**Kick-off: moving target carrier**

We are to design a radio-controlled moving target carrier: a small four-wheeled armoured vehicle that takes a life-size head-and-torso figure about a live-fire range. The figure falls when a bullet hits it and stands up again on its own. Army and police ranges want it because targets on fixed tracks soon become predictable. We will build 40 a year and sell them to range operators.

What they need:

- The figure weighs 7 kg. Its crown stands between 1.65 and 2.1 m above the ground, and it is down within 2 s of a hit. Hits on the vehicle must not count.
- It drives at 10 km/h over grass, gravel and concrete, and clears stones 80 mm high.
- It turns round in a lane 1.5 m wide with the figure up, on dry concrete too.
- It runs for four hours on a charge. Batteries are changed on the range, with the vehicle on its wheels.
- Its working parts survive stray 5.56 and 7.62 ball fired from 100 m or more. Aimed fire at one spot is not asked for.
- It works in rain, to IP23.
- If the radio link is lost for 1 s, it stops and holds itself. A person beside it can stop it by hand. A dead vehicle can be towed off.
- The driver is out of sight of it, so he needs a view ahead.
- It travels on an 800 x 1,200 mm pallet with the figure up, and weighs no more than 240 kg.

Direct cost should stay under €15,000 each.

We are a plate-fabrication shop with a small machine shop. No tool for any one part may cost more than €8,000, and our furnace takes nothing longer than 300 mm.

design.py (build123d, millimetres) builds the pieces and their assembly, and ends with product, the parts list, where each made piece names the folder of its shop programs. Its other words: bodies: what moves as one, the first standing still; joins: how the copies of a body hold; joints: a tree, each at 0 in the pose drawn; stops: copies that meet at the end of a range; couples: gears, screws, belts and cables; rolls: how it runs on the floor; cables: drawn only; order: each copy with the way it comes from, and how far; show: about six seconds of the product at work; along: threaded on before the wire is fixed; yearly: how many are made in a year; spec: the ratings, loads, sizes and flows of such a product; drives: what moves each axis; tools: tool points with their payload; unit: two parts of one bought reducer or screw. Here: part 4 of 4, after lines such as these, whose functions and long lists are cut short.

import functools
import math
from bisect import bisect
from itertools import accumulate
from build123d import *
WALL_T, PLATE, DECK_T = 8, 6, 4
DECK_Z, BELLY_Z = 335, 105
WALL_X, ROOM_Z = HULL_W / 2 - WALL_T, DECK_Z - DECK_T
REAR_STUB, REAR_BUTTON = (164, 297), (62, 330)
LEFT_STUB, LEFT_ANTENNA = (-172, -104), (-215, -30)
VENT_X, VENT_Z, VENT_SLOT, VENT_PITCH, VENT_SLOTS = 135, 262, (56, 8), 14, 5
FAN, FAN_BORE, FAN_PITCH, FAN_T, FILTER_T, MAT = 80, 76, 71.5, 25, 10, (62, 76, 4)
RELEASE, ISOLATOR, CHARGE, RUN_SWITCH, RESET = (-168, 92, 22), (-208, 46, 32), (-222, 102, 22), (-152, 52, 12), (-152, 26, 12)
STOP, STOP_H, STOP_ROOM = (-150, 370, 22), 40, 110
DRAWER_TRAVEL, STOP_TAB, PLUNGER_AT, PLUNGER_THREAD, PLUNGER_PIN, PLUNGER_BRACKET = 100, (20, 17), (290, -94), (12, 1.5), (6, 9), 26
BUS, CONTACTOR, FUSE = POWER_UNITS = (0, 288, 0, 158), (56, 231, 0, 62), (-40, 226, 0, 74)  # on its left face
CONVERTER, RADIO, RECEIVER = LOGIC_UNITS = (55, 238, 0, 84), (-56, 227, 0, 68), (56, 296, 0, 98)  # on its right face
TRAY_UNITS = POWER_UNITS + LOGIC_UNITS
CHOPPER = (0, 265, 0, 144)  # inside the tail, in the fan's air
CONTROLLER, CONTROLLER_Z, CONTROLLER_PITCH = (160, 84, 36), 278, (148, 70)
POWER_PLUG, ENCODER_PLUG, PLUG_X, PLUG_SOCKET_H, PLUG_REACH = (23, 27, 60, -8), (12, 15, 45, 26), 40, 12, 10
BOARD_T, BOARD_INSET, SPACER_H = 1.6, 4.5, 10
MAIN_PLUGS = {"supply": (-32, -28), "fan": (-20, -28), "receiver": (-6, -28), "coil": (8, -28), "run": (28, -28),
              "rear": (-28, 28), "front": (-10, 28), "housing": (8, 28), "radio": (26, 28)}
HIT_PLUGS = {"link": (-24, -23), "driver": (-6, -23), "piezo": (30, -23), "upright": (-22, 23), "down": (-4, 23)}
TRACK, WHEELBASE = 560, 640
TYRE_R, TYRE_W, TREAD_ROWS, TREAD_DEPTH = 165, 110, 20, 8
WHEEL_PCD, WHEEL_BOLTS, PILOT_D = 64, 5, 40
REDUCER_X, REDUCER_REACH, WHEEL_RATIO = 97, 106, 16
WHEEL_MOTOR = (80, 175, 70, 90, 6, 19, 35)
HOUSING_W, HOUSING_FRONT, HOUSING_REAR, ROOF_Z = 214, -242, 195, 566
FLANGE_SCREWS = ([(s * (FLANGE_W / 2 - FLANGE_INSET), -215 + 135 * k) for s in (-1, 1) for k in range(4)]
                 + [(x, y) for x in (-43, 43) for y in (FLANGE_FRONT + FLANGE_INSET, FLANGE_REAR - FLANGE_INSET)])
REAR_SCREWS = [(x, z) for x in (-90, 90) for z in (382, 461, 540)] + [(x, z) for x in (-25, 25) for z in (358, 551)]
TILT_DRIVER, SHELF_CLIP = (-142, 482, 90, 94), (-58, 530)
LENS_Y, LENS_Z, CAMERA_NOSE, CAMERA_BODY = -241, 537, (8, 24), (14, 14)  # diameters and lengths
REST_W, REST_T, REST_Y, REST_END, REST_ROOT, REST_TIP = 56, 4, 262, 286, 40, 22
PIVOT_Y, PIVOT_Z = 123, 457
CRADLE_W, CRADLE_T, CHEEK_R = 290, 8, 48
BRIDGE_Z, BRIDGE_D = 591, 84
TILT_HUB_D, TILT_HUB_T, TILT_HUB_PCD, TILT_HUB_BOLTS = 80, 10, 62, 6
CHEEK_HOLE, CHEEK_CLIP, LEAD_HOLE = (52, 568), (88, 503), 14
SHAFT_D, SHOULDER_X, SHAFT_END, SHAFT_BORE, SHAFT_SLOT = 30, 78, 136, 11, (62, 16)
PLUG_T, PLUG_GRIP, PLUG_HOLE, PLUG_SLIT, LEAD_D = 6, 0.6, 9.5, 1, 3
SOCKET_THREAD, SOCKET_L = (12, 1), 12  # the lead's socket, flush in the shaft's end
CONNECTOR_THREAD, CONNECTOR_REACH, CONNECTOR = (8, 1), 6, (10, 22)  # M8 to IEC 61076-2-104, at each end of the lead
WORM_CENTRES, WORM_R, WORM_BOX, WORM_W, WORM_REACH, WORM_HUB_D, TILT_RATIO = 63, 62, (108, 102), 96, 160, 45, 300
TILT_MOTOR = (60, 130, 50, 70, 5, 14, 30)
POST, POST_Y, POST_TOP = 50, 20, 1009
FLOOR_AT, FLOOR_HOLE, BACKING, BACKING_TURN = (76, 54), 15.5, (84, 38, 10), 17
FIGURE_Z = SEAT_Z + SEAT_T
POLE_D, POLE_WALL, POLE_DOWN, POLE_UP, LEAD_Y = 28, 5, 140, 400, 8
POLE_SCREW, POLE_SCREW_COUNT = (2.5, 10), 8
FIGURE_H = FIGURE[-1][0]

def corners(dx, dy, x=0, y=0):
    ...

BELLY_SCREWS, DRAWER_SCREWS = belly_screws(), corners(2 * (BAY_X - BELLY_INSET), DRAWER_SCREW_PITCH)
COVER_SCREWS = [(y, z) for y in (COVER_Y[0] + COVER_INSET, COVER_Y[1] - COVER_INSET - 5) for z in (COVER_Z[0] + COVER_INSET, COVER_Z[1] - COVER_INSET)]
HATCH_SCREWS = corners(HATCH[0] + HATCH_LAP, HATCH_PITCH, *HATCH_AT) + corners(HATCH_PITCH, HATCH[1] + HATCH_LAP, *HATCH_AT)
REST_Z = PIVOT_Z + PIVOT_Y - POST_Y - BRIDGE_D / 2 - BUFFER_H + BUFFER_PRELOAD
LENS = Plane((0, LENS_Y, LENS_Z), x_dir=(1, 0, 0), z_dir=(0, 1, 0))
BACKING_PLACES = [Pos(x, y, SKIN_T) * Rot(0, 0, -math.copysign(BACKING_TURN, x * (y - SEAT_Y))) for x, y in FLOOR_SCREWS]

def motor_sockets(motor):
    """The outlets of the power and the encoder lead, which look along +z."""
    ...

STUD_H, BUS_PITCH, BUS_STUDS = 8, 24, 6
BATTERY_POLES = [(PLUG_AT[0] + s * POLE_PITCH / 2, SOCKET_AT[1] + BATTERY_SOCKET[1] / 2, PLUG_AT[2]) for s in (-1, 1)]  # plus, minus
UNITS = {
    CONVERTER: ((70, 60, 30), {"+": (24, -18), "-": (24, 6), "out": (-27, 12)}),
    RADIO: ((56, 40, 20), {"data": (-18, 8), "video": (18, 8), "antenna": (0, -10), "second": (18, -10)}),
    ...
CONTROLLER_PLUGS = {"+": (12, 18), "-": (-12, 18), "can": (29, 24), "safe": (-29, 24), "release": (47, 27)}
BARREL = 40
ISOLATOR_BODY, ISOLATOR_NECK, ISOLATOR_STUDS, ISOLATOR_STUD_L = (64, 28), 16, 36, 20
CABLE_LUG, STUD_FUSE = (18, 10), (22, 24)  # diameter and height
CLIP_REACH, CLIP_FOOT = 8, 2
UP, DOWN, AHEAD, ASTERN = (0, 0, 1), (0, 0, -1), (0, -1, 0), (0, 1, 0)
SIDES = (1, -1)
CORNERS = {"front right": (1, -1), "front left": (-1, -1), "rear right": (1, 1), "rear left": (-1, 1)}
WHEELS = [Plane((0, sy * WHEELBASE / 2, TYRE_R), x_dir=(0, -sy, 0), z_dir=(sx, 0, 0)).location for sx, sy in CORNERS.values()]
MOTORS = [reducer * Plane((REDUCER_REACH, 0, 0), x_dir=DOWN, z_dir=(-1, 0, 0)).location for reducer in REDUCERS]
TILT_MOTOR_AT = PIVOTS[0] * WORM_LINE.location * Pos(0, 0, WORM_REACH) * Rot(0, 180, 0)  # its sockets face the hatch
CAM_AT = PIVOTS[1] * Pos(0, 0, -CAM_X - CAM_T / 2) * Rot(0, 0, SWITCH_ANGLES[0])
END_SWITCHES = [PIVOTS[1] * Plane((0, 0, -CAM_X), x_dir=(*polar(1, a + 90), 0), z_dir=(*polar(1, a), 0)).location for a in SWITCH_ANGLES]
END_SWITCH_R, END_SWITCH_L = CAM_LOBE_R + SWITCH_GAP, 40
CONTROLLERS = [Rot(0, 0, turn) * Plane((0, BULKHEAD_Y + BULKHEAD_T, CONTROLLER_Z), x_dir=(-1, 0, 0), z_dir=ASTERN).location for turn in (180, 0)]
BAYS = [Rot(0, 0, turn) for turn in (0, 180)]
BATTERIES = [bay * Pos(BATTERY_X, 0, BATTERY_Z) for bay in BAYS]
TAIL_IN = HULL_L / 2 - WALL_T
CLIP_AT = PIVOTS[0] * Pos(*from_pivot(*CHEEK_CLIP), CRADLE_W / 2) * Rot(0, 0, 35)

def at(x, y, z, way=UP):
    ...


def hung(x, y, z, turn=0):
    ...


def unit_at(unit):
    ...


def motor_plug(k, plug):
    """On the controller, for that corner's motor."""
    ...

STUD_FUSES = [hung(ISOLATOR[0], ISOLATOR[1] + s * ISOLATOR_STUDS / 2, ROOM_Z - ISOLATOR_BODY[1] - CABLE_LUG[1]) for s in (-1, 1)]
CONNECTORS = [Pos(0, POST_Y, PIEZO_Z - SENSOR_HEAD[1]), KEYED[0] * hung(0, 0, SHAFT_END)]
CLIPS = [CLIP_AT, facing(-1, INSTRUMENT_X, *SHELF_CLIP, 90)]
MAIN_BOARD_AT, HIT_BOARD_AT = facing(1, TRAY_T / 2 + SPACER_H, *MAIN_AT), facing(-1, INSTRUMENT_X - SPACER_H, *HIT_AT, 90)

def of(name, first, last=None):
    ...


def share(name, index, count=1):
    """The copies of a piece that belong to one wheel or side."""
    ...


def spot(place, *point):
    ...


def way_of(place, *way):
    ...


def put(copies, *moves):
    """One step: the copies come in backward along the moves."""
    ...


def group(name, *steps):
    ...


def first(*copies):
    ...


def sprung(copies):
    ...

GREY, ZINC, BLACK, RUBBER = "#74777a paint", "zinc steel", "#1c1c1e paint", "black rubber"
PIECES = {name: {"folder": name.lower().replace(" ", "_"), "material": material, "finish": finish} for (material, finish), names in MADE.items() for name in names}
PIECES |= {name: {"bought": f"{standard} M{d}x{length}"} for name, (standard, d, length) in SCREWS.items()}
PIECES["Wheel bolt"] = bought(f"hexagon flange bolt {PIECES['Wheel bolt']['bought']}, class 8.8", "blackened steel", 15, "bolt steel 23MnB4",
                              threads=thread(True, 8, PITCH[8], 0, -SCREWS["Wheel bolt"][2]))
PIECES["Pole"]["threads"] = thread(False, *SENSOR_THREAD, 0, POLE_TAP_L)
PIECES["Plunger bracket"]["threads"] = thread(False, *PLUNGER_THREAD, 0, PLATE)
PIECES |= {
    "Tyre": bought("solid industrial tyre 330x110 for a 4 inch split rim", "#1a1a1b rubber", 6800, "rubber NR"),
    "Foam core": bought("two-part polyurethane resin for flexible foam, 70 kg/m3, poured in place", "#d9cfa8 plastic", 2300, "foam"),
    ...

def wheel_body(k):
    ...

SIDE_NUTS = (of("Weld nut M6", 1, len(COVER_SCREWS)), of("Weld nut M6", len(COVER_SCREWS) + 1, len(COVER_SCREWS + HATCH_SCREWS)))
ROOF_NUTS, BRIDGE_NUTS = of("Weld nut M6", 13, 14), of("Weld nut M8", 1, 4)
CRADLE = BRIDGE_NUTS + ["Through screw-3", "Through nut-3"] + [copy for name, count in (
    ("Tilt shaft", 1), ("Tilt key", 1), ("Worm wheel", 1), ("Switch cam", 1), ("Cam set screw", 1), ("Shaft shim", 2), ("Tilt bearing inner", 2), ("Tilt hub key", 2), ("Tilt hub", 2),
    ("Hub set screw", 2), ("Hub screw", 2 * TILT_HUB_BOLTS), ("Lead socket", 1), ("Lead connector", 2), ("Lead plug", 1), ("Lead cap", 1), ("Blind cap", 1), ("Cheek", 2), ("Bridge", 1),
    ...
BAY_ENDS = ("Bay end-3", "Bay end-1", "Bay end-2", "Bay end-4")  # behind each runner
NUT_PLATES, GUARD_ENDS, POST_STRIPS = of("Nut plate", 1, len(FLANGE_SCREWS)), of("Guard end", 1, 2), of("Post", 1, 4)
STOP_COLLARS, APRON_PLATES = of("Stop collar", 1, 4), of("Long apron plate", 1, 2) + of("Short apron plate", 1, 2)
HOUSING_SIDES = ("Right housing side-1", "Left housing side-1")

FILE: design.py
# MAG fillet welds with low-hydrogen wire; belly rim, lintels and rear frame are welded from inside, so their gasket faces stay flat.
# The bearing bosses are welded all round from inside, and each runner only along the edge that faces away from its mate.
# The post's strips are stitched with cool passes, which leave their hardness; weld nuts are tacked, centred by a screw. The pole's flange is welded with hot air.
WELDS = [
    *[("Deck-1", plate) for plate in ("Nose plate-1", "Tail plate-1", *of("Side wall", 1, 4), *of("Bay end", 1, 4), *of("Lintel", 1, 2), *of("Bulkhead", 1, 2))],
    *[(f"Side wall-{k + 1}", other) for k in range(4) for other in (("Nose plate-1", "Tail plate-1")[k // 2], f"Bay end-{k + 1}", f"Bulkhead-{k // 2 + 1}", "Belly rim-1")],
    *[(f"Bay end-{k + 1}", other) for k in range(4) for other in (f"Lintel-{k % 2 + 1}", "Belly rim-1")],
    ("Nose plate-1", "Belly rim-1"), ("Tail plate-1", "Belly rim-1"), ("Tow eye-1", "Tail plate-1"), *zip(of("Tray bracket", 1, 2), of("Bulkhead", 1, 2)),
    *[(f"Hood cheek-{k + 1}", other) for k in range(4) for other in ("Tail plate-1", f"Vent hood-{k // 2 + 1}")],
    *[(f"Hood lid-{k}", other) for k in (1, 2) for other in ("Tail plate-1", f"Vent hood-{k}")],
    *[(copy, "Deck-1") for copy in (*NUT_PLATES, *GUARD_ENDS, "Guard side-1", *STOP_COLLARS)], *[(end, "Guard side-1") for end in GUARD_ENDS],
    *[(plate, STOP_COLLARS[k - 1]) for k, plate in enumerate(STOP_COLLARS)],
    *[(f"{a}-{k}", f"{b}-{k}") for k in (1, 2) for a, b in (("Battery tray", "Bay side"), ("Nut bar", "Bay side"), ("Nut bar", "Battery tray"))],
    *zip(of("Runner", 1, 4), BAY_ENDS), *zip(of("Plunger bracket", 1, 2), BAY_ENDS[1::2]), *[(f"Runner-{k + 5}", f"Battery tray-{k // 2 + 1}") for k in range(4)],
    *[(copy, plate) for copies, plate in (*zip(SIDE_NUTS, HOUSING_SIDES), (ROOF_NUTS, "Roof-1"), (BRIDGE_NUTS, "Bridge-1")) for copy in copies],
    *zip(of("Bearing boss", 1, 2), HOUSING_SIDES),
    *[(side, other) for side in HOUSING_SIDES for other in ("Housing flange-1", "Housing front-1", "Housing slope-1", "Roof-1", "Rear frame-1")],
    ("Housing front-1", "Housing flange-1"), ("Housing front-1", "Housing slope-1"), ("Rear frame-1", "Housing flange-1"), ("Rest bracket-1", "Rear cover-1"),
    *[(plate, "Roof-1") for plate in ("Housing slope-1", "Rear frame-1", "Instrument shelf-1", "Arm lug-1")],
    *[(cheek, "Bridge-1") for cheek in of("Cheek", 1, 2)],
    *[(strip, other) for k, strip in enumerate(POST_STRIPS) for other in (POST_STRIPS[k - 1], "Post foot-1", "Post cap-1")],
    *[(plate, "Post cap-1") for plate in APRON_PLATES], *[(long, short) for long in APRON_PLATES[:2] for short in APRON_PLATES[2:]],
    *[(gusset, other) for gusset, strip in zip(of("Gusset", 1, 2), POST_STRIPS[1::2]) for other in (strip, "Post foot-1")], ("Pole flange-1", "Pole-1")]
PRESSES = [
    *[(f"Wheel bearing inner-{k + 1}", f"Axle-{k // 2 + 1}") for k in range(8)],
    *zip(of("Wheel seal", 1, 4), of("Cartridge", 1, 4)),
    *[(f"Rim half-{k + 1}", f"Tyre-{k // 2 + 1}") for k in range(8)],
    *zip(of("Tilt seal", 1, 2), of("Bearing boss", 1, 2)), ("Lead plug-1", "Lead cap-1"), *zip(of("Battery plug", 1, 2), of("Battery", 1, 2)),
    *[(ring, "Tilt shaft-1") for ring in of("Tilt bearing inner", 1, 2)], ("Pole sleeve-1", "Pole-1"), ("Pole-1", "Foam core-1"),
    *[(f"Seat bush-{k + 1}", other) for k in range(8) for other in ("Post cap-1", f"Seat sleeve-{k % 4 + 1}")]]
GLUED = [("Foam core-1", "Mannequin-1"), ("Camera mount-1", "Housing slope-1"), ("Camera-1", "Camera mount-1"), *zip(of("Bay gasket", 1, 2), of("Bay side", 1, 2)),
         *[(f"Battery pad-{k + 1}", f"Battery {('tray', 'strap')[k // 2 % 2]}-{k // 4 + 1}") for k in range(8)],
         *[(f"End pad-{k + 1}", f"Battery strap-{k // 2 + 1}") for k in range(4)]]

BELOW, ABOVE, BEHIND, RIGHT, LEFT = (0, 0, -400), (0, 0, 400), (0, 400, 0), (400, 0, 0), (-400, 0, 0)
UNDER_CAP = ((0, 0, -100), BEHIND)


def hull_steps():
    yield first("Deck-1")
    for plates in (NUT_PLATES, of("Side wall", 1, 4), of("Bulkhead", 1, 2), of("Tray bracket", 1, 2), of("Bay end", 1, 4), of("Lintel", 1, 2),
                   of("Plunger bracket", 1, 2), of("Runner", 1, 4), "Belly rim-1"):
        yield put(plates, BELOW)
    yield put("Nose plate-1", (0, -100, 0))
    yield put("Tail plate-1", (0, 100, 0))
    for plates in (of("Hood cheek", 1, 4), of("Vent hood", 1, 2), of("Hood lid", 1, 2), "Tow eye-1"):
        yield put(plates, BEHIND)
    yield put("Guard side-1", ABOVE)
    yield put(GUARD_ENDS, ABOVE)
    for plate in STOP_COLLARS:
        yield put(plate, ABOVE)


def electrics_steps():
    yield put(of("Bulkhead grommet", 1, 2), (0, 30, 0), BELOW)
    for k in range(2):
        yield put(share("Air filter", k) + share("Filter mat", k), BELOW)
    for copies in (["Fan-1", "Brake chopper-1"], [*of("Fan screw", 1, 4), *of("Filter screw", 1, 4)]):
        yield put(copies, (0, -90, 0), BELOW)
    yield put(of("Through screw", 1, 2), BEHIND)
    yield put(of("Through nut", 1, 2), (0, -90, 0), BELOW)
    yield put(["Stop button-1", "Release switch-1", "Charge socket-1", "Run switch-1", "Reset button-1", *of("Safety antenna", 1, 2), "Antenna-1", "Button antenna-1"], ABOVE)
    yield put([*of("Panel nut M22", 1, 3), *of("Panel nut M12", 1, 3), *of("Panel nut M12", 5, 6)], (0, 0, -60), (0, -40, 0), BELOW)
    yield put("Panel nut M12-4", BELOW)
    yield put("Isolator-1", BELOW)
    yield put(["Charge fuse-1", "Logic fuse-1"], BELOW)
    yield put("Panel nut M32-1", ABOVE)
    for k, s in enumerate((-1, 1)):
        yield put(share("Motor controller", k), (0, 10 * s, 0), BELOW)
        yield put(share("Controller screw", k, 4), (0, 50 * s, 0), BELOW)
    yield put(of("Tray mount", 1, 4), RIGHT)


def bearing(name, k):
    return [f"{name} bearing inner-{k}", f"{name} bearing outer-{k}"]


def drive_steps():
    for k, wheel in enumerate(WHEELS):
        out, one = way_of(wheel, 0, 0, 1), lambda name: share(name, k)
        yield group(f"axle {k + 1}", first(*one("Axle")), put(bearing("Wheel", 2 * k + 1), out * -180), put(one("Inner spacer"), out * -180),
                    put(bearing("Wheel", 2 * k + 2), out * -120), put(one("Bearing lock nut"), out * -90))
        yield group(f"cartridge {k + 1}", first(*one("Cartridge")), put(f"@axle {k + 1}", out * -200), sprung(one("Wheel circlip")), put(one("Wheel seal"), out * 100),
                    put(one("Drive key") + one("Hub key"), way_of(wheel, 80, 0, 0)), sprung(one("Cartridge O-ring")))
        yield put(f"@cartridge {k + 1}", out * -142, way_of(wheel, 10, 0, 0), BELOW)
    for k, (wheel, motor) in enumerate(zip(WHEELS, MOTORS)):
        out, back, one = way_of(wheel, 0, 0, 1), way_of(motor, 0, 0, -200), lambda name: share(name, k)
        yield group(f"drive {k + 1}", first(*one("Wheel reducer"), *one("Reducer output"), *one("Reducer input")),
                    put(one("Wheel motor") + one("Wheel rotor"), back), put(share("Motor screw", k, 4), back))
        yield put(f"@drive {k + 1}", out * -70, way_of(wheel, 10, 0, 0), BELOW)
        for j, s in enumerate((-1, 1)):  # they are laid into the cartridge's waist from the side
            yield put(share("Reducer screw", k, 4)[j::2], out * 20.5, way_of(wheel, 0, 12 * s, 0), way_of(wheel, 110, 0, 0), out * -5, BELOW)
        yield put(share("Bonded seal", k, 4), out * 200)
        yield put(share("Cartridge screw", k, 4), out * 200)
    for k, (sx, sy) in enumerate(CORNERS.values()):  # from below, between the drives
        for name in ("Encoder plug", "Motor plug"):
            yield put(share(name, k), (0, 15 * sy, 0), (-sx * PLUG_X, 0, 0), BELOW)
    yield group("belly", first("Belly plate-1"), put("Belly gasket-1", ABOVE), put(of("Belly washer", 1, len(BELLY_SCREWS + DRAWER_SCREWS)), ABOVE))
    yield put("@belly", BELOW)
    yield put(of("Belly screw", 1, len(BELLY_SCREWS)), BELOW)
    for k, wheel in enumerate(WHEELS):
        out, (inner, outer) = way_of(wheel, 0, 0, 200), share("Rim half", k, 2)
        for name in ("Wheel hub", "Axle washer", "Axle nut"):
            yield put(share(name, k), out)
        yield group(f"wheel {k + 1}", first(*share("Tyre", k)), put(inner, -out), put(outer, out))
        yield put(f"@wheel {k + 1}", out)
        yield put(share("Wheel bolt", k, WHEEL_BOLTS), out)


def bay_steps():
    """The tray and the drawers go in, and come out, with the robot on its wheels."""
    yield group("tray", first("Tray-1"), put(["Bus block-1", "Contactor-1", "Main fuse-1"], LEFT), put(share("Unit screw", 0, 2 * len(POWER_UNITS)), LEFT),
                put(["Converter-1", "Radio-1", "Safety receiver-1"], RIGHT), put(share("Unit screw", 1, 2 * len(LOGIC_UNITS)), RIGHT),
                put(of("Board spacer", 1, 4), RIGHT), put("Main board-1", RIGHT), put(of("Board screw", 1, 4), RIGHT))
    yield put("@tray", (200, 0, 0), (0, 0, -47), RIGHT)  # over the motors, then under the plunger's bracket
    yield put(of("Tray screw", 1, 4), RIGHT)
    for k, bay in enumerate(BAYS):
        out, side, one = way_of(bay, *RIGHT), way_of(bay, *BEHIND), lambda name: share(name, k)
        yield group(f"strap {k + 1}", first(*one("Battery strap")), put(share("Battery pad", 2 * k + 1, 2), BELOW),
                    *[put(copy, side * (-0.1 * s), BELOW) for s, copy in zip(SIDES, share("End pad", k, 2))])
        yield group(f"drawer {k + 1}", first(*one("Bay side")), put(one("Battery tray"), -out), put(one("Nut bar"), ABOVE), put(share("Runner", k + 2, 2), ABOVE), put(one("Bay gasket"), -out),
                    put(share("Battery pad", 2 * k, 2), ABOVE), put(one("Battery"), ABOVE), put(f"@strap {k + 1}", ABOVE),
                    put(share("Strap screw", 2 * k, 2), side), put(share("Strap screw", 2 * k + 1, 2), -side), put(one("Battery plug"), side))
        yield put(one("Plunger") + one("Plunger pin"), (0, 0, PLUNGER_PIN[1] + PLATE + 1), out * -0.05, side * 0.1, (0, 0, -30), out)
        yield put(f"@drawer {k + 1}", out) | {"aside": {f"Plunger pin-{k + 1}": [0, 0, PLUNGER_PIN[1]]}}
    yield put(of("Drawer screw", 1, len(DRAWER_SCREWS)), (0, 0, -80), RIGHT)


def housing_steps():
    yield first("Housing flange-1")
    for k, inward in enumerate((LEFT, RIGHT)):
        yield group(f"side {k + 1}", first(HOUSING_SIDES[k]), put(share("Bearing boss", k), inward), put(SIDE_NUTS[k], inward))
    for copies in ("@side 1", "@side 2", "Rear frame-1", "Housing front-1"):
        yield put(copies, ABOVE)
    yield group("roof", first("Roof-1"), put(ROOF_NUTS, BELOW), put(["Instrument shelf-1", "Arm lug-1"], BELOW))
    yield put("@roof", ABOVE)
    yield put("Housing slope-1", (0, -200, 0))
    yield group("camera", first("Camera mount-1"), put("Camera-1", BEHIND))
    yield put("@camera", (0, -200, 0))
    outward = [way_of(place, 0, 0, 80) for place in END_SWITCHES]
    yield group("end switches", first("Switch bracket-1"), *[step for k, way in enumerate(outward) for step in (
        put(f"End switch-{k + 1}", way), put(f"Switch nut-{k + 1}", way), put(f"Switch nut-{k + 3}", way * -0.3, LEFT))])
    yield group("tilt drive", first("Tilt reducer-1", "Worm wheel-1", "Worm-1"), put(["Tilt motor-1", "Tilt rotor-1"], (0, -200, 0)), put(of("Tilt motor screw", 1, 4), (0, -200, 0)),
                put(["Torque arm-1", "Arm bush-1", "Bush sleeve-1"], RIGHT), put(of("Gearbox screw", 1, 4), RIGHT),
                put("@end switches", LEFT), put(of("Bracket screw", 1, 4), LEFT), put("Switch cam-1", LEFT))
    yield put("@tilt drive", (0, -15, 0), BELOW)
    yield group("shaft", first("Tilt shaft-1"), put("Tilt key-1", (0, -50, 0)), put("Lead socket-1", RIGHT))
    yield put("@shaft", (300, 0, 0))
    for k, s in enumerate(SIDES):
        yield put(share("Shaft shim", k), (100 * s, 0, 0))
        yield put(bearing("Tilt", k + 1), (100 * s, 0, 0))
        yield sprung(share("Tilt circlip", k))
        yield put(share("Tilt seal", k), (100 * s, 0, 0))
        yield put(share("Tilt hub key", k), (0, -3.5, 0), (0, -1, 0), (100 * s, 0, 0))
    yield put("Cam set screw-1", way_of(CAM_AT, -200, 0, 0))
    for copies in ("Arm bolt-1", "Tilt driver-1", share("Unit screw", len(TRAY_UNITS), 2), of("Board spacer", 5, 8), "Hit board-1", of("Board screw", 5, 8), "Cable clip-2", "Clip screw-1"):
        yield put(copies, (-80, 0, 0), (0, 0, -6), LEFT)
    yield put("Stop block-1", ABOVE)
    yield put(of("Block screw", 1, 2), ABOVE)


def backing_steps():
    """Each plate goes in endwise through the pole's hole, and is laid down about its inner end."""
    for k, place in enumerate(BACKING_PLACES):
        place, way = Pos(0, POST_Y, FIGURE_Z) * place, math.copysign(1, place.position.X)
        upright = spot(place, -way * (BACKING[0] - BACKING[2]) / 2, 0, 0)
        turn = {"at": list(spot(place, -way * BACKING[0] / 2, 0, BACKING[2])), "axis": list(way_of(place, 0, -way, 0)), "angle": 90}
        yield put(f"Backing plate-{k + 1}", (-upright.X, POST_Y - upright.Y, 0), BELOW) | {"turn": turn}


def top_steps():
    yield put("Housing gasket-1", ABOVE)
    yield put(of("Flange washer", 1, len(FLANGE_SCREWS)), ABOVE)
    yield group("housing", *housing_steps())
    yield put("@housing", ABOVE)
    yield group("rear cover", first("Rear cover-1"), put("Rest bracket-1", BEHIND), put("Rest buffer-1", ABOVE), put("Buffer nut-1", BELOW))
    for copies, screws in (("Rear gasket-1", "Rear washer"), ("@rear cover", "Rear cover screw")):
        yield put(copies, (0, 60, 0), ABOVE)  # down before the stop button's collar
        yield put(of(screws, 1, len(REAR_SCREWS)), BEHIND)
    yield put(of("Flange screw", 1, len(FLANGE_SCREWS)), ABOVE)
    right, both = len(COVER_SCREWS), len(COVER_SCREWS + HATCH_SCREWS)
    for copies in ("Side gasket-1", of("Side washer", 1, right), "Right side cover-1", of("Side cover screw", 1, right)):
        yield put(copies, RIGHT)
    # The hull's leads are plugged in through the hatch before it is shut
    for copies in ("Hatch gasket-1", of("Side washer", right + 1, both), "Left side cover-1"):
        yield put(copies, (-20, 0, 0), ABOVE)
    yield put(of("Side cover screw", right + 1, both), (-30, 0, 0), ABOVE)
    for k, s in enumerate(SIDES):
        yield put(share("Tilt hub", k), (300 * s, 0, 0))
    yield group("cradle", first("Bridge-1"), put(BRIDGE_NUTS, BELOW), put(of("Cheek", 1, 2), BELOW), put("Cradle grommet-1", (100, 0, 0)), put("Cradle grommet-2", ABOVE),
                put("Cable clip-1", (100, 0, 0)), put("Through screw-3", (100, 0, 0)), put("Through nut-3", (-100, 0, 0)))
    yield put("@cradle", ABOVE)
    for k, (s, cap) in enumerate(zip(SIDES, ("Lead cap-1", "Blind cap-1"))):
        for copies in (cap, share("Hub screw", k, TILT_HUB_BOLTS)):
            yield put(copies, (300 * s, 0, 0))
    yield put(of("Hub set screw", 1, 2), BEHIND)
    # The connector's nut is tightened through the open cap, and the slit plug goes in after it
    yield put("Lead connector-2", RIGHT)
    yield put("Lead plug-1", RIGHT)
    yield group("post", first("Post foot-1"), *[put(strip, (0, 0, 500)) for strip in POST_STRIPS], put("Gusset-1", (200, 0, 0)), put("Gusset-2", (-200, 0, 0)),
                put("Post cap-1", ABOVE), *[put(plate, ABOVE) for plate in APRON_PLATES], put(of("Seat bush", 1, 4), ABOVE), put(of("Seat bush", 5, 8), *UNDER_CAP), put(of("Seat sleeve", 1, 4), ABOVE),
                put("Seat plate-1", ABOVE), put(of("Seat screw", 1, 4), ABOVE), put(of("Seat washer", 1, 4), *UNDER_CAP), put(of("Seat nut", 1, 4), *UNDER_CAP))
    yield put("@post", ABOVE)
    yield put(of("Foot screw", 1, 4), (0, 0, 80), BEHIND)
    yield group("pole", first("Pole-1"), put("Pole flange-1", BELOW), put("Pole sleeve-1", BELOW), put("Hit sensor-1", BELOW))
    yield group("mannequin", first("Mannequin-1"), *backing_steps(), put(of("Spacer", 1, 4), BELOW), {"put": ["Foam core-1"], "in_place": "poured"},
                put("@pole", (0, 0, -450)), put(of("Pole screw", 1, POLE_SCREW_COUNT), BELOW), put("Lead connector-1", BELOW))
    yield put("@mannequin", ABOVE)
    yield put(of("Floor screw", 1, 4), *UNDER_CAP)


# ---------------------------------------------------------------- cables
# They are tied in looms every 150 mm; the batteries' leads are sleeved and have 150 mm of slack, the hit sensor's 600 mm in the post; none of it is drawn

BEND = 3.4  # radius in diameters
RED, BLUE, ORANGE, GREEN, YELLOW, SIGNAL = (f"{colour} rubber" for colour in ("red", "blue", "orange", "green", "yellow", "grey"))


def run(d, body, *points):
    """The points and directions of a cable that follows a polyline with rounded corners."""
    points = [Vector(p) for p in points]
    ways = [(b - a).normalized() for a, b in zip(points, points[1:])]
    marks = [(points[0], ways[0])]
    for corner, before, after in zip(points[1:], ways, ways[1:]):
        reach = BEND * d * math.tan(math.radians(before.get_angle(after) / 2))
        marks += [(corner - before * reach, before), (corner + after * reach, after)]
    return [[body, [round(v, 2) for v in p], [round(v, 4) for v in way]] for p, way in [*marks, (points[-1], ways[-1])]]


def cable(d, finish, start, out, *more):
    """Leaves the start terminal along its z for out, passes the points that follow, and comes into the end terminal in the same way."""
    *between, into, end = more
    return {"d": d, "finish": finish, "through": run(d, "hull", start.position, spot(start, 0, 0, out), *between, spot(end, 0, 0, into), end.position)}


def terminal(unit, name, aside=0):
    (_, _, height), terminals = UNITS[unit]
    x, y = terminals[name]
    return unit_at(unit) * Pos(x + aside, y, height + STUD_H)


def controller_plug(k, name):
    x, z = CONTROLLER_PLUGS[name]
    return CONTROLLERS[k] * at(x, -CONTROLLER[1] / 2 - STUD_H, z, AHEAD)


def main_plug(name):
    return MAIN_BOARD_AT * Pos(*MAIN_PLUGS[name], BOARD_T)


def hit_plug(name):
    return HIT_BOARD_AT * Pos(*HIT_PLUGS[name], BOARD_T)


def under_deck(part, barrel=BARREL, aside=(0, 0)):
    return hung(part[0] + aside[0], part[1] + aside[1], DECK_Z - barrel)


def from_side(x, y, z, d, way):
    """A terminal in the side of an upright barrel."""
    return at(*(Vector(x, y, z) + Vector(way) * d / 2), way)


def isolator_lug(side):
    """It points toward the tray."""
    return from_side(ISOLATOR[0], ISOLATOR[1] + side * ISOLATOR_STUDS / 2, ROOM_Z - ISOLATOR_BODY[1] - CABLE_LUG[1] / 2, CABLE_LUG[0], (1, 0, 0))


def fuse_outlet(fuse, depth, way):
    return from_side(*spot(fuse, 0, 0, depth), STUD_FUSE[0], (way, 0, 0))


def charge_terminal(way):
    return from_side(*CHARGE[:2], DECK_Z - BARREL + 4, CHARGE[2], way)


def sockets(place, motor):
    """The upper one takes the phases and the brake, the lower one the encoder."""
    return sorted((place * Pos(*socket) for socket in motor_sockets(motor)), key=lambda socket: -socket.position.Z)


def motor_leads(k):
    """Each runs beside its motor and under the bulkhead, and turns back in the free middle of the hull's end into its plug."""
    for outlet, (d, finish, plug, loop) in zip(sockets(MOTORS[k], WHEEL_MOTOR), ((13, ORANGE, POWER_PLUG, 50), (5, GREEN, ENCODER_PLUG, 88))):
        end = motor_plug(k, plug) * Pos(0, 0, plug[2])
        x, y, _ = spot(end, 0, 0, loop)
        yield cable(d, finish, outlet, 40, (x, y, outlet.position.Z), loop, end)


def hit_lead():
    """Plugs at both ends: down the post, out through the right cheek, and in a loop to the socket in the shaft's end. All of it tilts."""
    y, under, outside, clip = POST_Y + LEAD_Y, BRIDGE_Z - 12, CRADLE_W / 2, CLIP_AT * Pos(CLIP_REACH, 0, LEAD_D)
    top, end = (spot(place, 0, 0, -CONNECTOR[1]) for place in CONNECTORS)
    loop = end + Vector(14, 0, 0)
    return {"d": LEAD_D, "finish": "#9a9c9e rubber", "through": run(
        LEAD_D, "cradle", top, top - Vector(0, 0, 30), (0, y, top.Z - 70), (0, y, under), (HOUSING_W / 2 + 2, CHEEK_HOLE[0], under), (outside - 18, *CHEEK_HOLE),
        (outside + 17, *CHEEK_HOLE), spot(clip, 0, 22, 0), spot(clip, 0, -11, 0), loop + Vector(0, -10, 24), loop, end)}


def socket_tail():
    """Along the shaft's bore and out through its slot, so that tilting only swings its slack."""
    slot, plug, (x, _, z) = SHAFT_SLOT[0], hit_plug("piezo"), spot(CLIPS[1], CLIP_REACH, 0, LEAD_D)
    corner = spot(plug, 0, 0, 22)
    turning = run(LEAD_D, "cradle", spot(CONNECTORS[1], 0, 0, SOCKET_L), (slot, PIVOT_Y, PIVOT_Z), (slot, PIVOT_Y - 20, PIVOT_Z))
    fixed = run(LEAD_D, "hull", (slot, 72, 500), (slot, 40, z), (x, 10, z), (x, corner.Y, z), (corner.X, corner.Y, z), corner, plug.position)
    return {"d": LEAD_D, "finish": SIGNAL, "through": turning + fixed}

(RIGHT_PLUS, RIGHT_MINUS), (LEFT_PLUS, LEFT_MINUS) = ([place * at(*pole, ASTERN) for pole in BATTERY_POLES] for place in BATTERIES)
CHARGE_FUSE, LOGIC_FUSE = STUD_FUSES
RELEASE_FEED, RELEASE_BRAKES, RELEASE_RECEIVER, RELEASE_STOP = (under_deck(RELEASE, aside=aside) for aside in corners(9, 9))
FRONT, REAR = range(2)
TILT_POWER, TILT_ENCODER = sockets(TILT_MOTOR_AT, TILT_MOTOR)
UPRIGHT_SWITCH, DOWN_SWITCH = (place * Pos(0, 0, END_SWITCH_R + END_SWITCH_L) for place in END_SWITCHES)
CAMERA_TAIL = LENS.location * Pos(0, 0, CAMERA_NOSE[1] + CAMERA_BODY[1])
FAN_HUB = at(-VENT_X, TAIL_IN - FAN_T, VENT_Z, AHEAD)

# Rails
#   51.2 V traction (58.4 V charged), 100 A and 200 A for 10 s: two batteries in series, 125 A fuse, isolator, contactor, bus block; 25 mm2, with slack for the drawers.
#   Branches of the bus block: 60 A and 10 mm2 to each controller and to the chopper, 15 A and 2.5 mm2 to the tilt driver.
#   The chopper lies on the drivers' side of the contactor: from 60 V it takes 80 A, 4.8 kW, so a stop needs no battery. The drivers bear 80 V.
#   Every thinner lead on this rail starts at a fuse that is screwed onto a stud of the isolator:
#   51.2 V logic, 1 A: 3 A on the switched stud, 1 mm2 to the converter.
#   Charging, 15 A: 20 A on the battery's stud, 2.5 mm2 to the socket, and back to the bus block.
#   Brake release, 1 A: 3 A on the battery's stud, 1 mm2 to the key switch. With flat batteries, the charger or a booster on the charge socket feeds it.
#   12 V, 1.5 A: converter to the main board, which feeds fan, safety receiver, contactor coil, radio with camera, hit board and end switches. 3.3 V, 0.1 A: made on each board.
# Drivers and inputs
#   Wheel motors (29 A, 58 A peak) and their brakes: one channel each of the front and the rear controller, by an orange cable of 4 x 4 + 2 x 1 mm2; encoders by a green one.
#   The controllers keep to 100 A each from the bus.
#   Tilt motor (6 A, 8.5 A peak), brake and encoder: the tilt driver, by an orange cable of 6 x 0.5 mm2 and a green one.
#   The CAN bus, 250 kbit/s, joins both boards and the three drivers; it ends in the terminators of the two controllers.
#   Safety receiver, 868 MHz, yellow cables: the stop button, the operator's stop or half a second without radio on both antennas opens its two channels. They take torque and
#   brake current from all three drivers, so the spring brakes fall in at any speed, and they open the contactor's coil. They close again only once the mirror contact shows
#   the contactor open: after a radio stop by the start key of the operator's transmitter, after the stop button or the key switch by the reset button on the deck.
#   Towing: the key switch feeds the controllers' release inputs, which lift the four wheel brakes. Its two break contacts lie in series with the stop button's, so the robot
#   can't be driven meanwhile; the stop button's third contact cuts the release. The motors have no hand levers.
#   Fan, run switch and radio: plugs of the main board. Hit sensor and both end switches: plugs of the hit board. Camera and both 2.4 GHz antennas: the radio.
CABLES = [
    # Traction; the batteries' leads rise well clear of the straps
    cable(9, RED, LEFT_PLUS, 79, (-222, -60, 301), (-136, -60, 301), 101, terminal(FUSE, "in")),
    cable(9, RED, terminal(FUSE, "out"), 33, (-68, -20, 290), (-160, 20, 290), 12, isolator_lug(-1)),
    cable(9, RED, isolator_lug(1), 71, 79, terminal(CONTACTOR, "in")),
    cable(9, RED, terminal(CONTACTOR, "out"), 33, 45, terminal(BUS, "+3")),
    cable(9, RED, LEFT_MINUS, 101, (-232, -82, 290), (-106, -82, 290), (-64, -82, 332), (70, -82, 332), (70, 60, 301), (222, 60, 301), 79, RIGHT_PLUS),
    cable(9, BLUE, RIGHT_MINUS, 101, (232, 82, 288), (118, 82, 288), (118, 12, 288), (118, 12, 180), (-92, 12, 180), 57, terminal(BUS, "-2")),
    # Branches
    cable(7, RED, terminal(BUS, "+5"), 26, (-61, -109, 273), (-61, -109, 199), (12, -109, 199), 29, controller_plug(FRONT, "+")),
    cable(7, BLUE, terminal(BUS, "-5"), 26, (-61, -124, 303), (-61, -124, 202), 26, controller_plug(FRONT, "-")),
    cable(7, RED, terminal(BUS, "+0"), 26, (-61, 89, 202), (-12, 89, 202), 26, controller_plug(REAR, "+")),
    cable(7, BLUE, terminal(BUS, "-0"), 29, (-64, 112, 303), (-64, 112, 200), (-64, 162, 200), 28, controller_plug(REAR, "-")),
    cable(7, RED, terminal(BUS, "+1"), 82, (-117, 142, 240), (-117, 348, 240), 26, terminal(CHOPPER, "+")),
    cable(7, BLUE, terminal(BUS, "-1"), 90, (-125, 36, 230), (-124, 348, 265), 26, terminal(CHOPPER, "-")),
    cable(4, RED, terminal(BUS, "+4"), 21, (-56, -36, 456), 56, terminal(TILT_DRIVER, "+")),
    cable(4, BLUE, terminal(BUS, "-4"), 16, (-51, -36, 482), 51, terminal(TILT_DRIVER, "-")),
    # Logic and charging
    cable(3, RED, fuse_outlet(LOGIC_FUSE, 18, 1), 12, (-138, 28, 275), (-138, 28, 198), (-20, 28, 198), (30, 79, 198), (54, 79, 198), 13, terminal(CONVERTER, "+")),
    cable(3, BLUE, terminal(BUS, "-3", 2.5), 13, (-48, -14, 325), (57, -14, 325), (57, 79, 325), 16, terminal(CONVERTER, "-")),
    cable(4, RED, fuse_outlet(CHARGE_FUSE, 6, -1), 14, (-233, 62, 287), 6, charge_terminal(AHEAD)),
    cable(4, BLUE, charge_terminal((-1, 0, 0)), 14, (-247, -9, 299), 187, terminal(BUS, "-3", -2.5)),
    # Brake release
    cable(3, RED, fuse_outlet(CHARGE_FUSE, 10, 1), 24, 12, RELEASE_FEED),
    cable(3, RED, RELEASE_BRAKES, 30, (-49, 128, 265), (-49, 128, 208), 20, controller_plug(REAR, "release") * Pos(2, 0, 0)),
    cable(3, RED, controller_plug(REAR, "release") * Pos(-2, 0, 0), 36, (0, 150, 168), (0, -150, 168), 36, controller_plug(FRONT, "release")),
    # Main board
    cable(4, RED, terminal(CONVERTER, "out"), 16, 42, main_plug("supply")),
    cable(3, SIGNAL, main_plug("fan"), 22, (35, -56, 189), (22, 388, 189), (-135, 388, 189), 19, FAN_HUB),
    cable(4, SIGNAL, main_plug("receiver"), 38, 16, terminal(RECEIVER, "board")),
    cable(3, SIGNAL, main_plug("coil"), 21, (35, -48, 201), (-60, -48, 201), 13, terminal(CONTACTOR, "coil")),
    cable(3, SIGNAL, main_plug("run"), 21, (35, 0, 256), (35, 0, 325), (-152, 0, 325), (-152, 0, 302), 13, under_deck(RUN_SWITCH, BARREL / 2)),
    cable(4, SIGNAL, main_plug("rear"), 24, (39, -33, 312), (39, -33, 204), (37, 168, 205), 23, controller_plug(REAR, "can")),
    cable(4, SIGNAL, main_plug("front"), 25, (29, -93, 206), 22, controller_plug(FRONT, "can")),
    cable(5, SIGNAL, main_plug("housing"), 27, (42, -39, 451), (-7, -39, 451), 27, hit_plug("link")),
    cable(4, SIGNAL, main_plug("radio"), 30, (45, -74, 312), 16, terminal(RADIO, "data")),
    # Camera and antennas
    cable(4, RUBBER, terminal(RADIO, "video"), 16, (47, -124, 235), (47, -124, 412), (0, -139, 439), (0, -139, 479), 6, CAMERA_TAIL),
    cable(3, RUBBER, terminal(RADIO, "antenna"), 94, (125, -56, 239), (125, REAR_BUTTON[1], 239), 76, under_deck(REAR_BUTTON, BARREL / 2)),
    cable(3, RUBBER, terminal(RADIO, "second"), 15, (46, -30, 198), (-138, -30, 198), (-138, -30, 302), 13, under_deck(LEFT_ANTENNA, BARREL / 2)),
    cable(3, RUBBER, terminal(RECEIVER, "antenna"), 79, (116, 86, 244), (116, REAR_STUB[1], 244), 71, under_deck(REAR_STUB, BARREL / 2)),
    cable(3, RUBBER, terminal(RECEIVER, "second"), 12, (49, 56, 326), (-104, 56, 326), (-104, LEFT_STUB[1], 302), 13, under_deck(LEFT_STUB, BARREL / 2)),
    # Safety receiver
    cable(4, YELLOW, terminal(RECEIVER, "stop"), 19, (51, 92, 326), (-77, 92, 326), (-77, 92, 279), 16, RELEASE_RECEIVER),
    cable(5, YELLOW, RELEASE_STOP, 17, (-137, 100, 262), (-137, 100, 228), (-121, 126, 233), (-121, 175, 233), (STOP[0], 300, 275), 20, under_deck(STOP)),
    cable(3, YELLOW, terminal(RECEIVER, "reset"), 13, (50, 66, 330), (-41, 66, 330), (-41, 26, 330), (-41, 26, 302), 13, under_deck(RESET, BARREL / 2)),
    cable(3, YELLOW, terminal(RECEIVER, "feedback"), 13, (50, 66, 194), (-60, 62, 194), 13, terminal(CONTACTOR, "mirror")),
    cable(4, YELLOW, terminal(RECEIVER, "front"), 16, (53, 46, 193), (-29, 46, 193), 35, controller_plug(FRONT, "safe")),
    cable(4, YELLOW, terminal(RECEIVER, "rear"), 21, (58, 115, 284), (29, 115, 284), (29, 115, 206), 22, controller_plug(REAR, "safe")),
    cable(4, YELLOW, terminal(RECEIVER, "tilt"), 25, (62, 26, 508), (-16, 26, 508), 16, terminal(TILT_DRIVER, "safe")),
    # Motors and end switches
    *[lead for k in range(len(MOTORS)) for lead in motor_leads(k)],
    cable(6, ORANGE, TILT_POWER, 31, (-40, -86, 456), 40, terminal(TILT_DRIVER, "motor")),
    cable(5, GREEN, TILT_ENCODER, 37, (-40, -80, 482), 40, terminal(TILT_DRIVER, "encoder")),
    cable(4, SIGNAL, hit_plug("driver"), 36, 16, terminal(TILT_DRIVER, "link")),
    cable(3, RUBBER, UPRIGHT_SWITCH, 10, (-62, -55, 393), (-62, -55, 430), (-1, -55, 430), 21, hit_plug("upright")),
    cable(3, RUBBER, DOWN_SWITCH, 10, (-62, -55, 521), 82, hit_plug("down")),
    hit_lead(), socket_tail()]

JOINTS = [{"name": f"{name} wheel", "type": "hinge", "on": "hull", "moves": f"{name} wheel", "at": [sx * TRACK / 2, sy * WHEELBASE / 2, TYRE_R], "axis": [1, 0, 0]} for name, (sx, sy) in CORNERS.items()]
JOINTS += [{"name": f"{name} rotor", "type": "hinge", "on": "hull", "moves": f"{name} rotor", "at": list(motor.position), "axis": [0, 1, 0]} for name, motor in zip(CORNERS, MOTORS)]
JOINTS += [{"name": "tilt", "type": "hinge", "on": "hull", "moves": "cradle", "at": [0, PIVOT_Y, PIVOT_Z], "axis": [-1, 0, 0], "range": [0, 90]},
           {"name": "tilt rotor", "type": "hinge", "on": "hull", "moves": "tilt rotor", "at": list(TILT_MOTOR_AT.position), "axis": [0, 1, 0]}]

product = {
    "name": "Robotic moving target carrier",
    "yearly": 40,
    "pieces": PIECES,
    "bodies": {"hull": ["Deck-1"], **{f"{name} wheel": wheel_body(k) for k, name in enumerate(CORNERS)},
               **{f"{name} rotor": share("Wheel rotor", k) + share("Reducer input", k) for k, name in enumerate(CORNERS)},
               "cradle": CRADLE, "tilt rotor": ["Tilt rotor-1", "Worm-1"]},
    "joins": [[*pair, kind] for kind, pairs in (("weld", WELDS), ("press", PRESSES), ("glue", GLUED)) for pair in pairs],
    "joints": JOINTS,
    "stops": [{"joint": "tilt", "at": 0, "between": ["Bridge-1", "Stop block-1"]}, {"joint": "tilt", "at": 90, "between": ["Bridge-1", "Rest buffer-1"]}],
    "couples": [*[{"follows": f"{name} rotor", "drive": f"{name} wheel", "ratio": WHEEL_RATIO, "between": share("Reducer input", k) + share("Reducer output", k), "unit": True} for k, name in enumerate(CORNERS)],
                {"follows": "tilt rotor", "drive": "tilt", "ratio": TILT_RATIO, "between": ["Worm-1", "Worm wheel-1"], "unit": True}],
    # Wheels: 3.5 N m x 16 x 0.92 at 187 rpm, 3.2 m/s; a turn on the spot on dry concrete asks 52 to 78 N m.
    # Tilt: 0.8 N m x 300 x 0.6 at 10 rpm; its driver limits the peak, and the clutch slips under a knock.
    "drives": [*[{"joint": f"{name} wheel", "by": share("Wheel motor", k) + share("Wheel rotor", k), "rated": 51, "peak": 103, "speed": 1125, "brake": True} for k, name in enumerate(CORNERS)],
               {"joint": "tilt", "by": ["Tilt motor-1", "Tilt rotor-1"], "rated": 144, "peak": 200, "speed": 60, "brake": True}],
    "rolls": {"along": list(AHEAD), "wheels": [[f"{name} wheel", f"Tyre-{k + 1}"] for k, name in enumerate(CORNERS)]},
    "tools": [{"on": "Seat plate-1", "at": [0, POST_Y, FIGURE_Z], "payload_kg": 7}],
    "cables": CABLES,
    "order": [*hull_steps(), *electrics_steps(), *drive_steps(), *bay_steps(), *top_steps()],
    "show": [{"move": {"roll": 700}, "seconds": 1.5}, {"move": {"tilt": 90}, "seconds": 1.5}, {"move": {"tilt": 0}, "seconds": 1.5}, {"move": {"roll": 0}, "seconds": 1.5}],
    "spec": {"grams": 217000, "size": [TRACK + TYRE_W, WHEELBASE + 2 * TYRE_R, FIGURE_Z + FIGURE_H], "volts": 51.2, "watts": 300, "run_hours": 4, "ip": 23,
             "loads": [{"joint": "tilt", "newton_metres": 220}, {"on": "Rest bracket-1", "newtons": 2400, "way": list(DOWN), "at": [0, REST_Y, REST_Z]},
                       {"on": "Post-1", "newtons": 400, "way": list(ASTERN), "at": [0, POST_Y - POST / 2, POST_TOP - 20]}]},
}
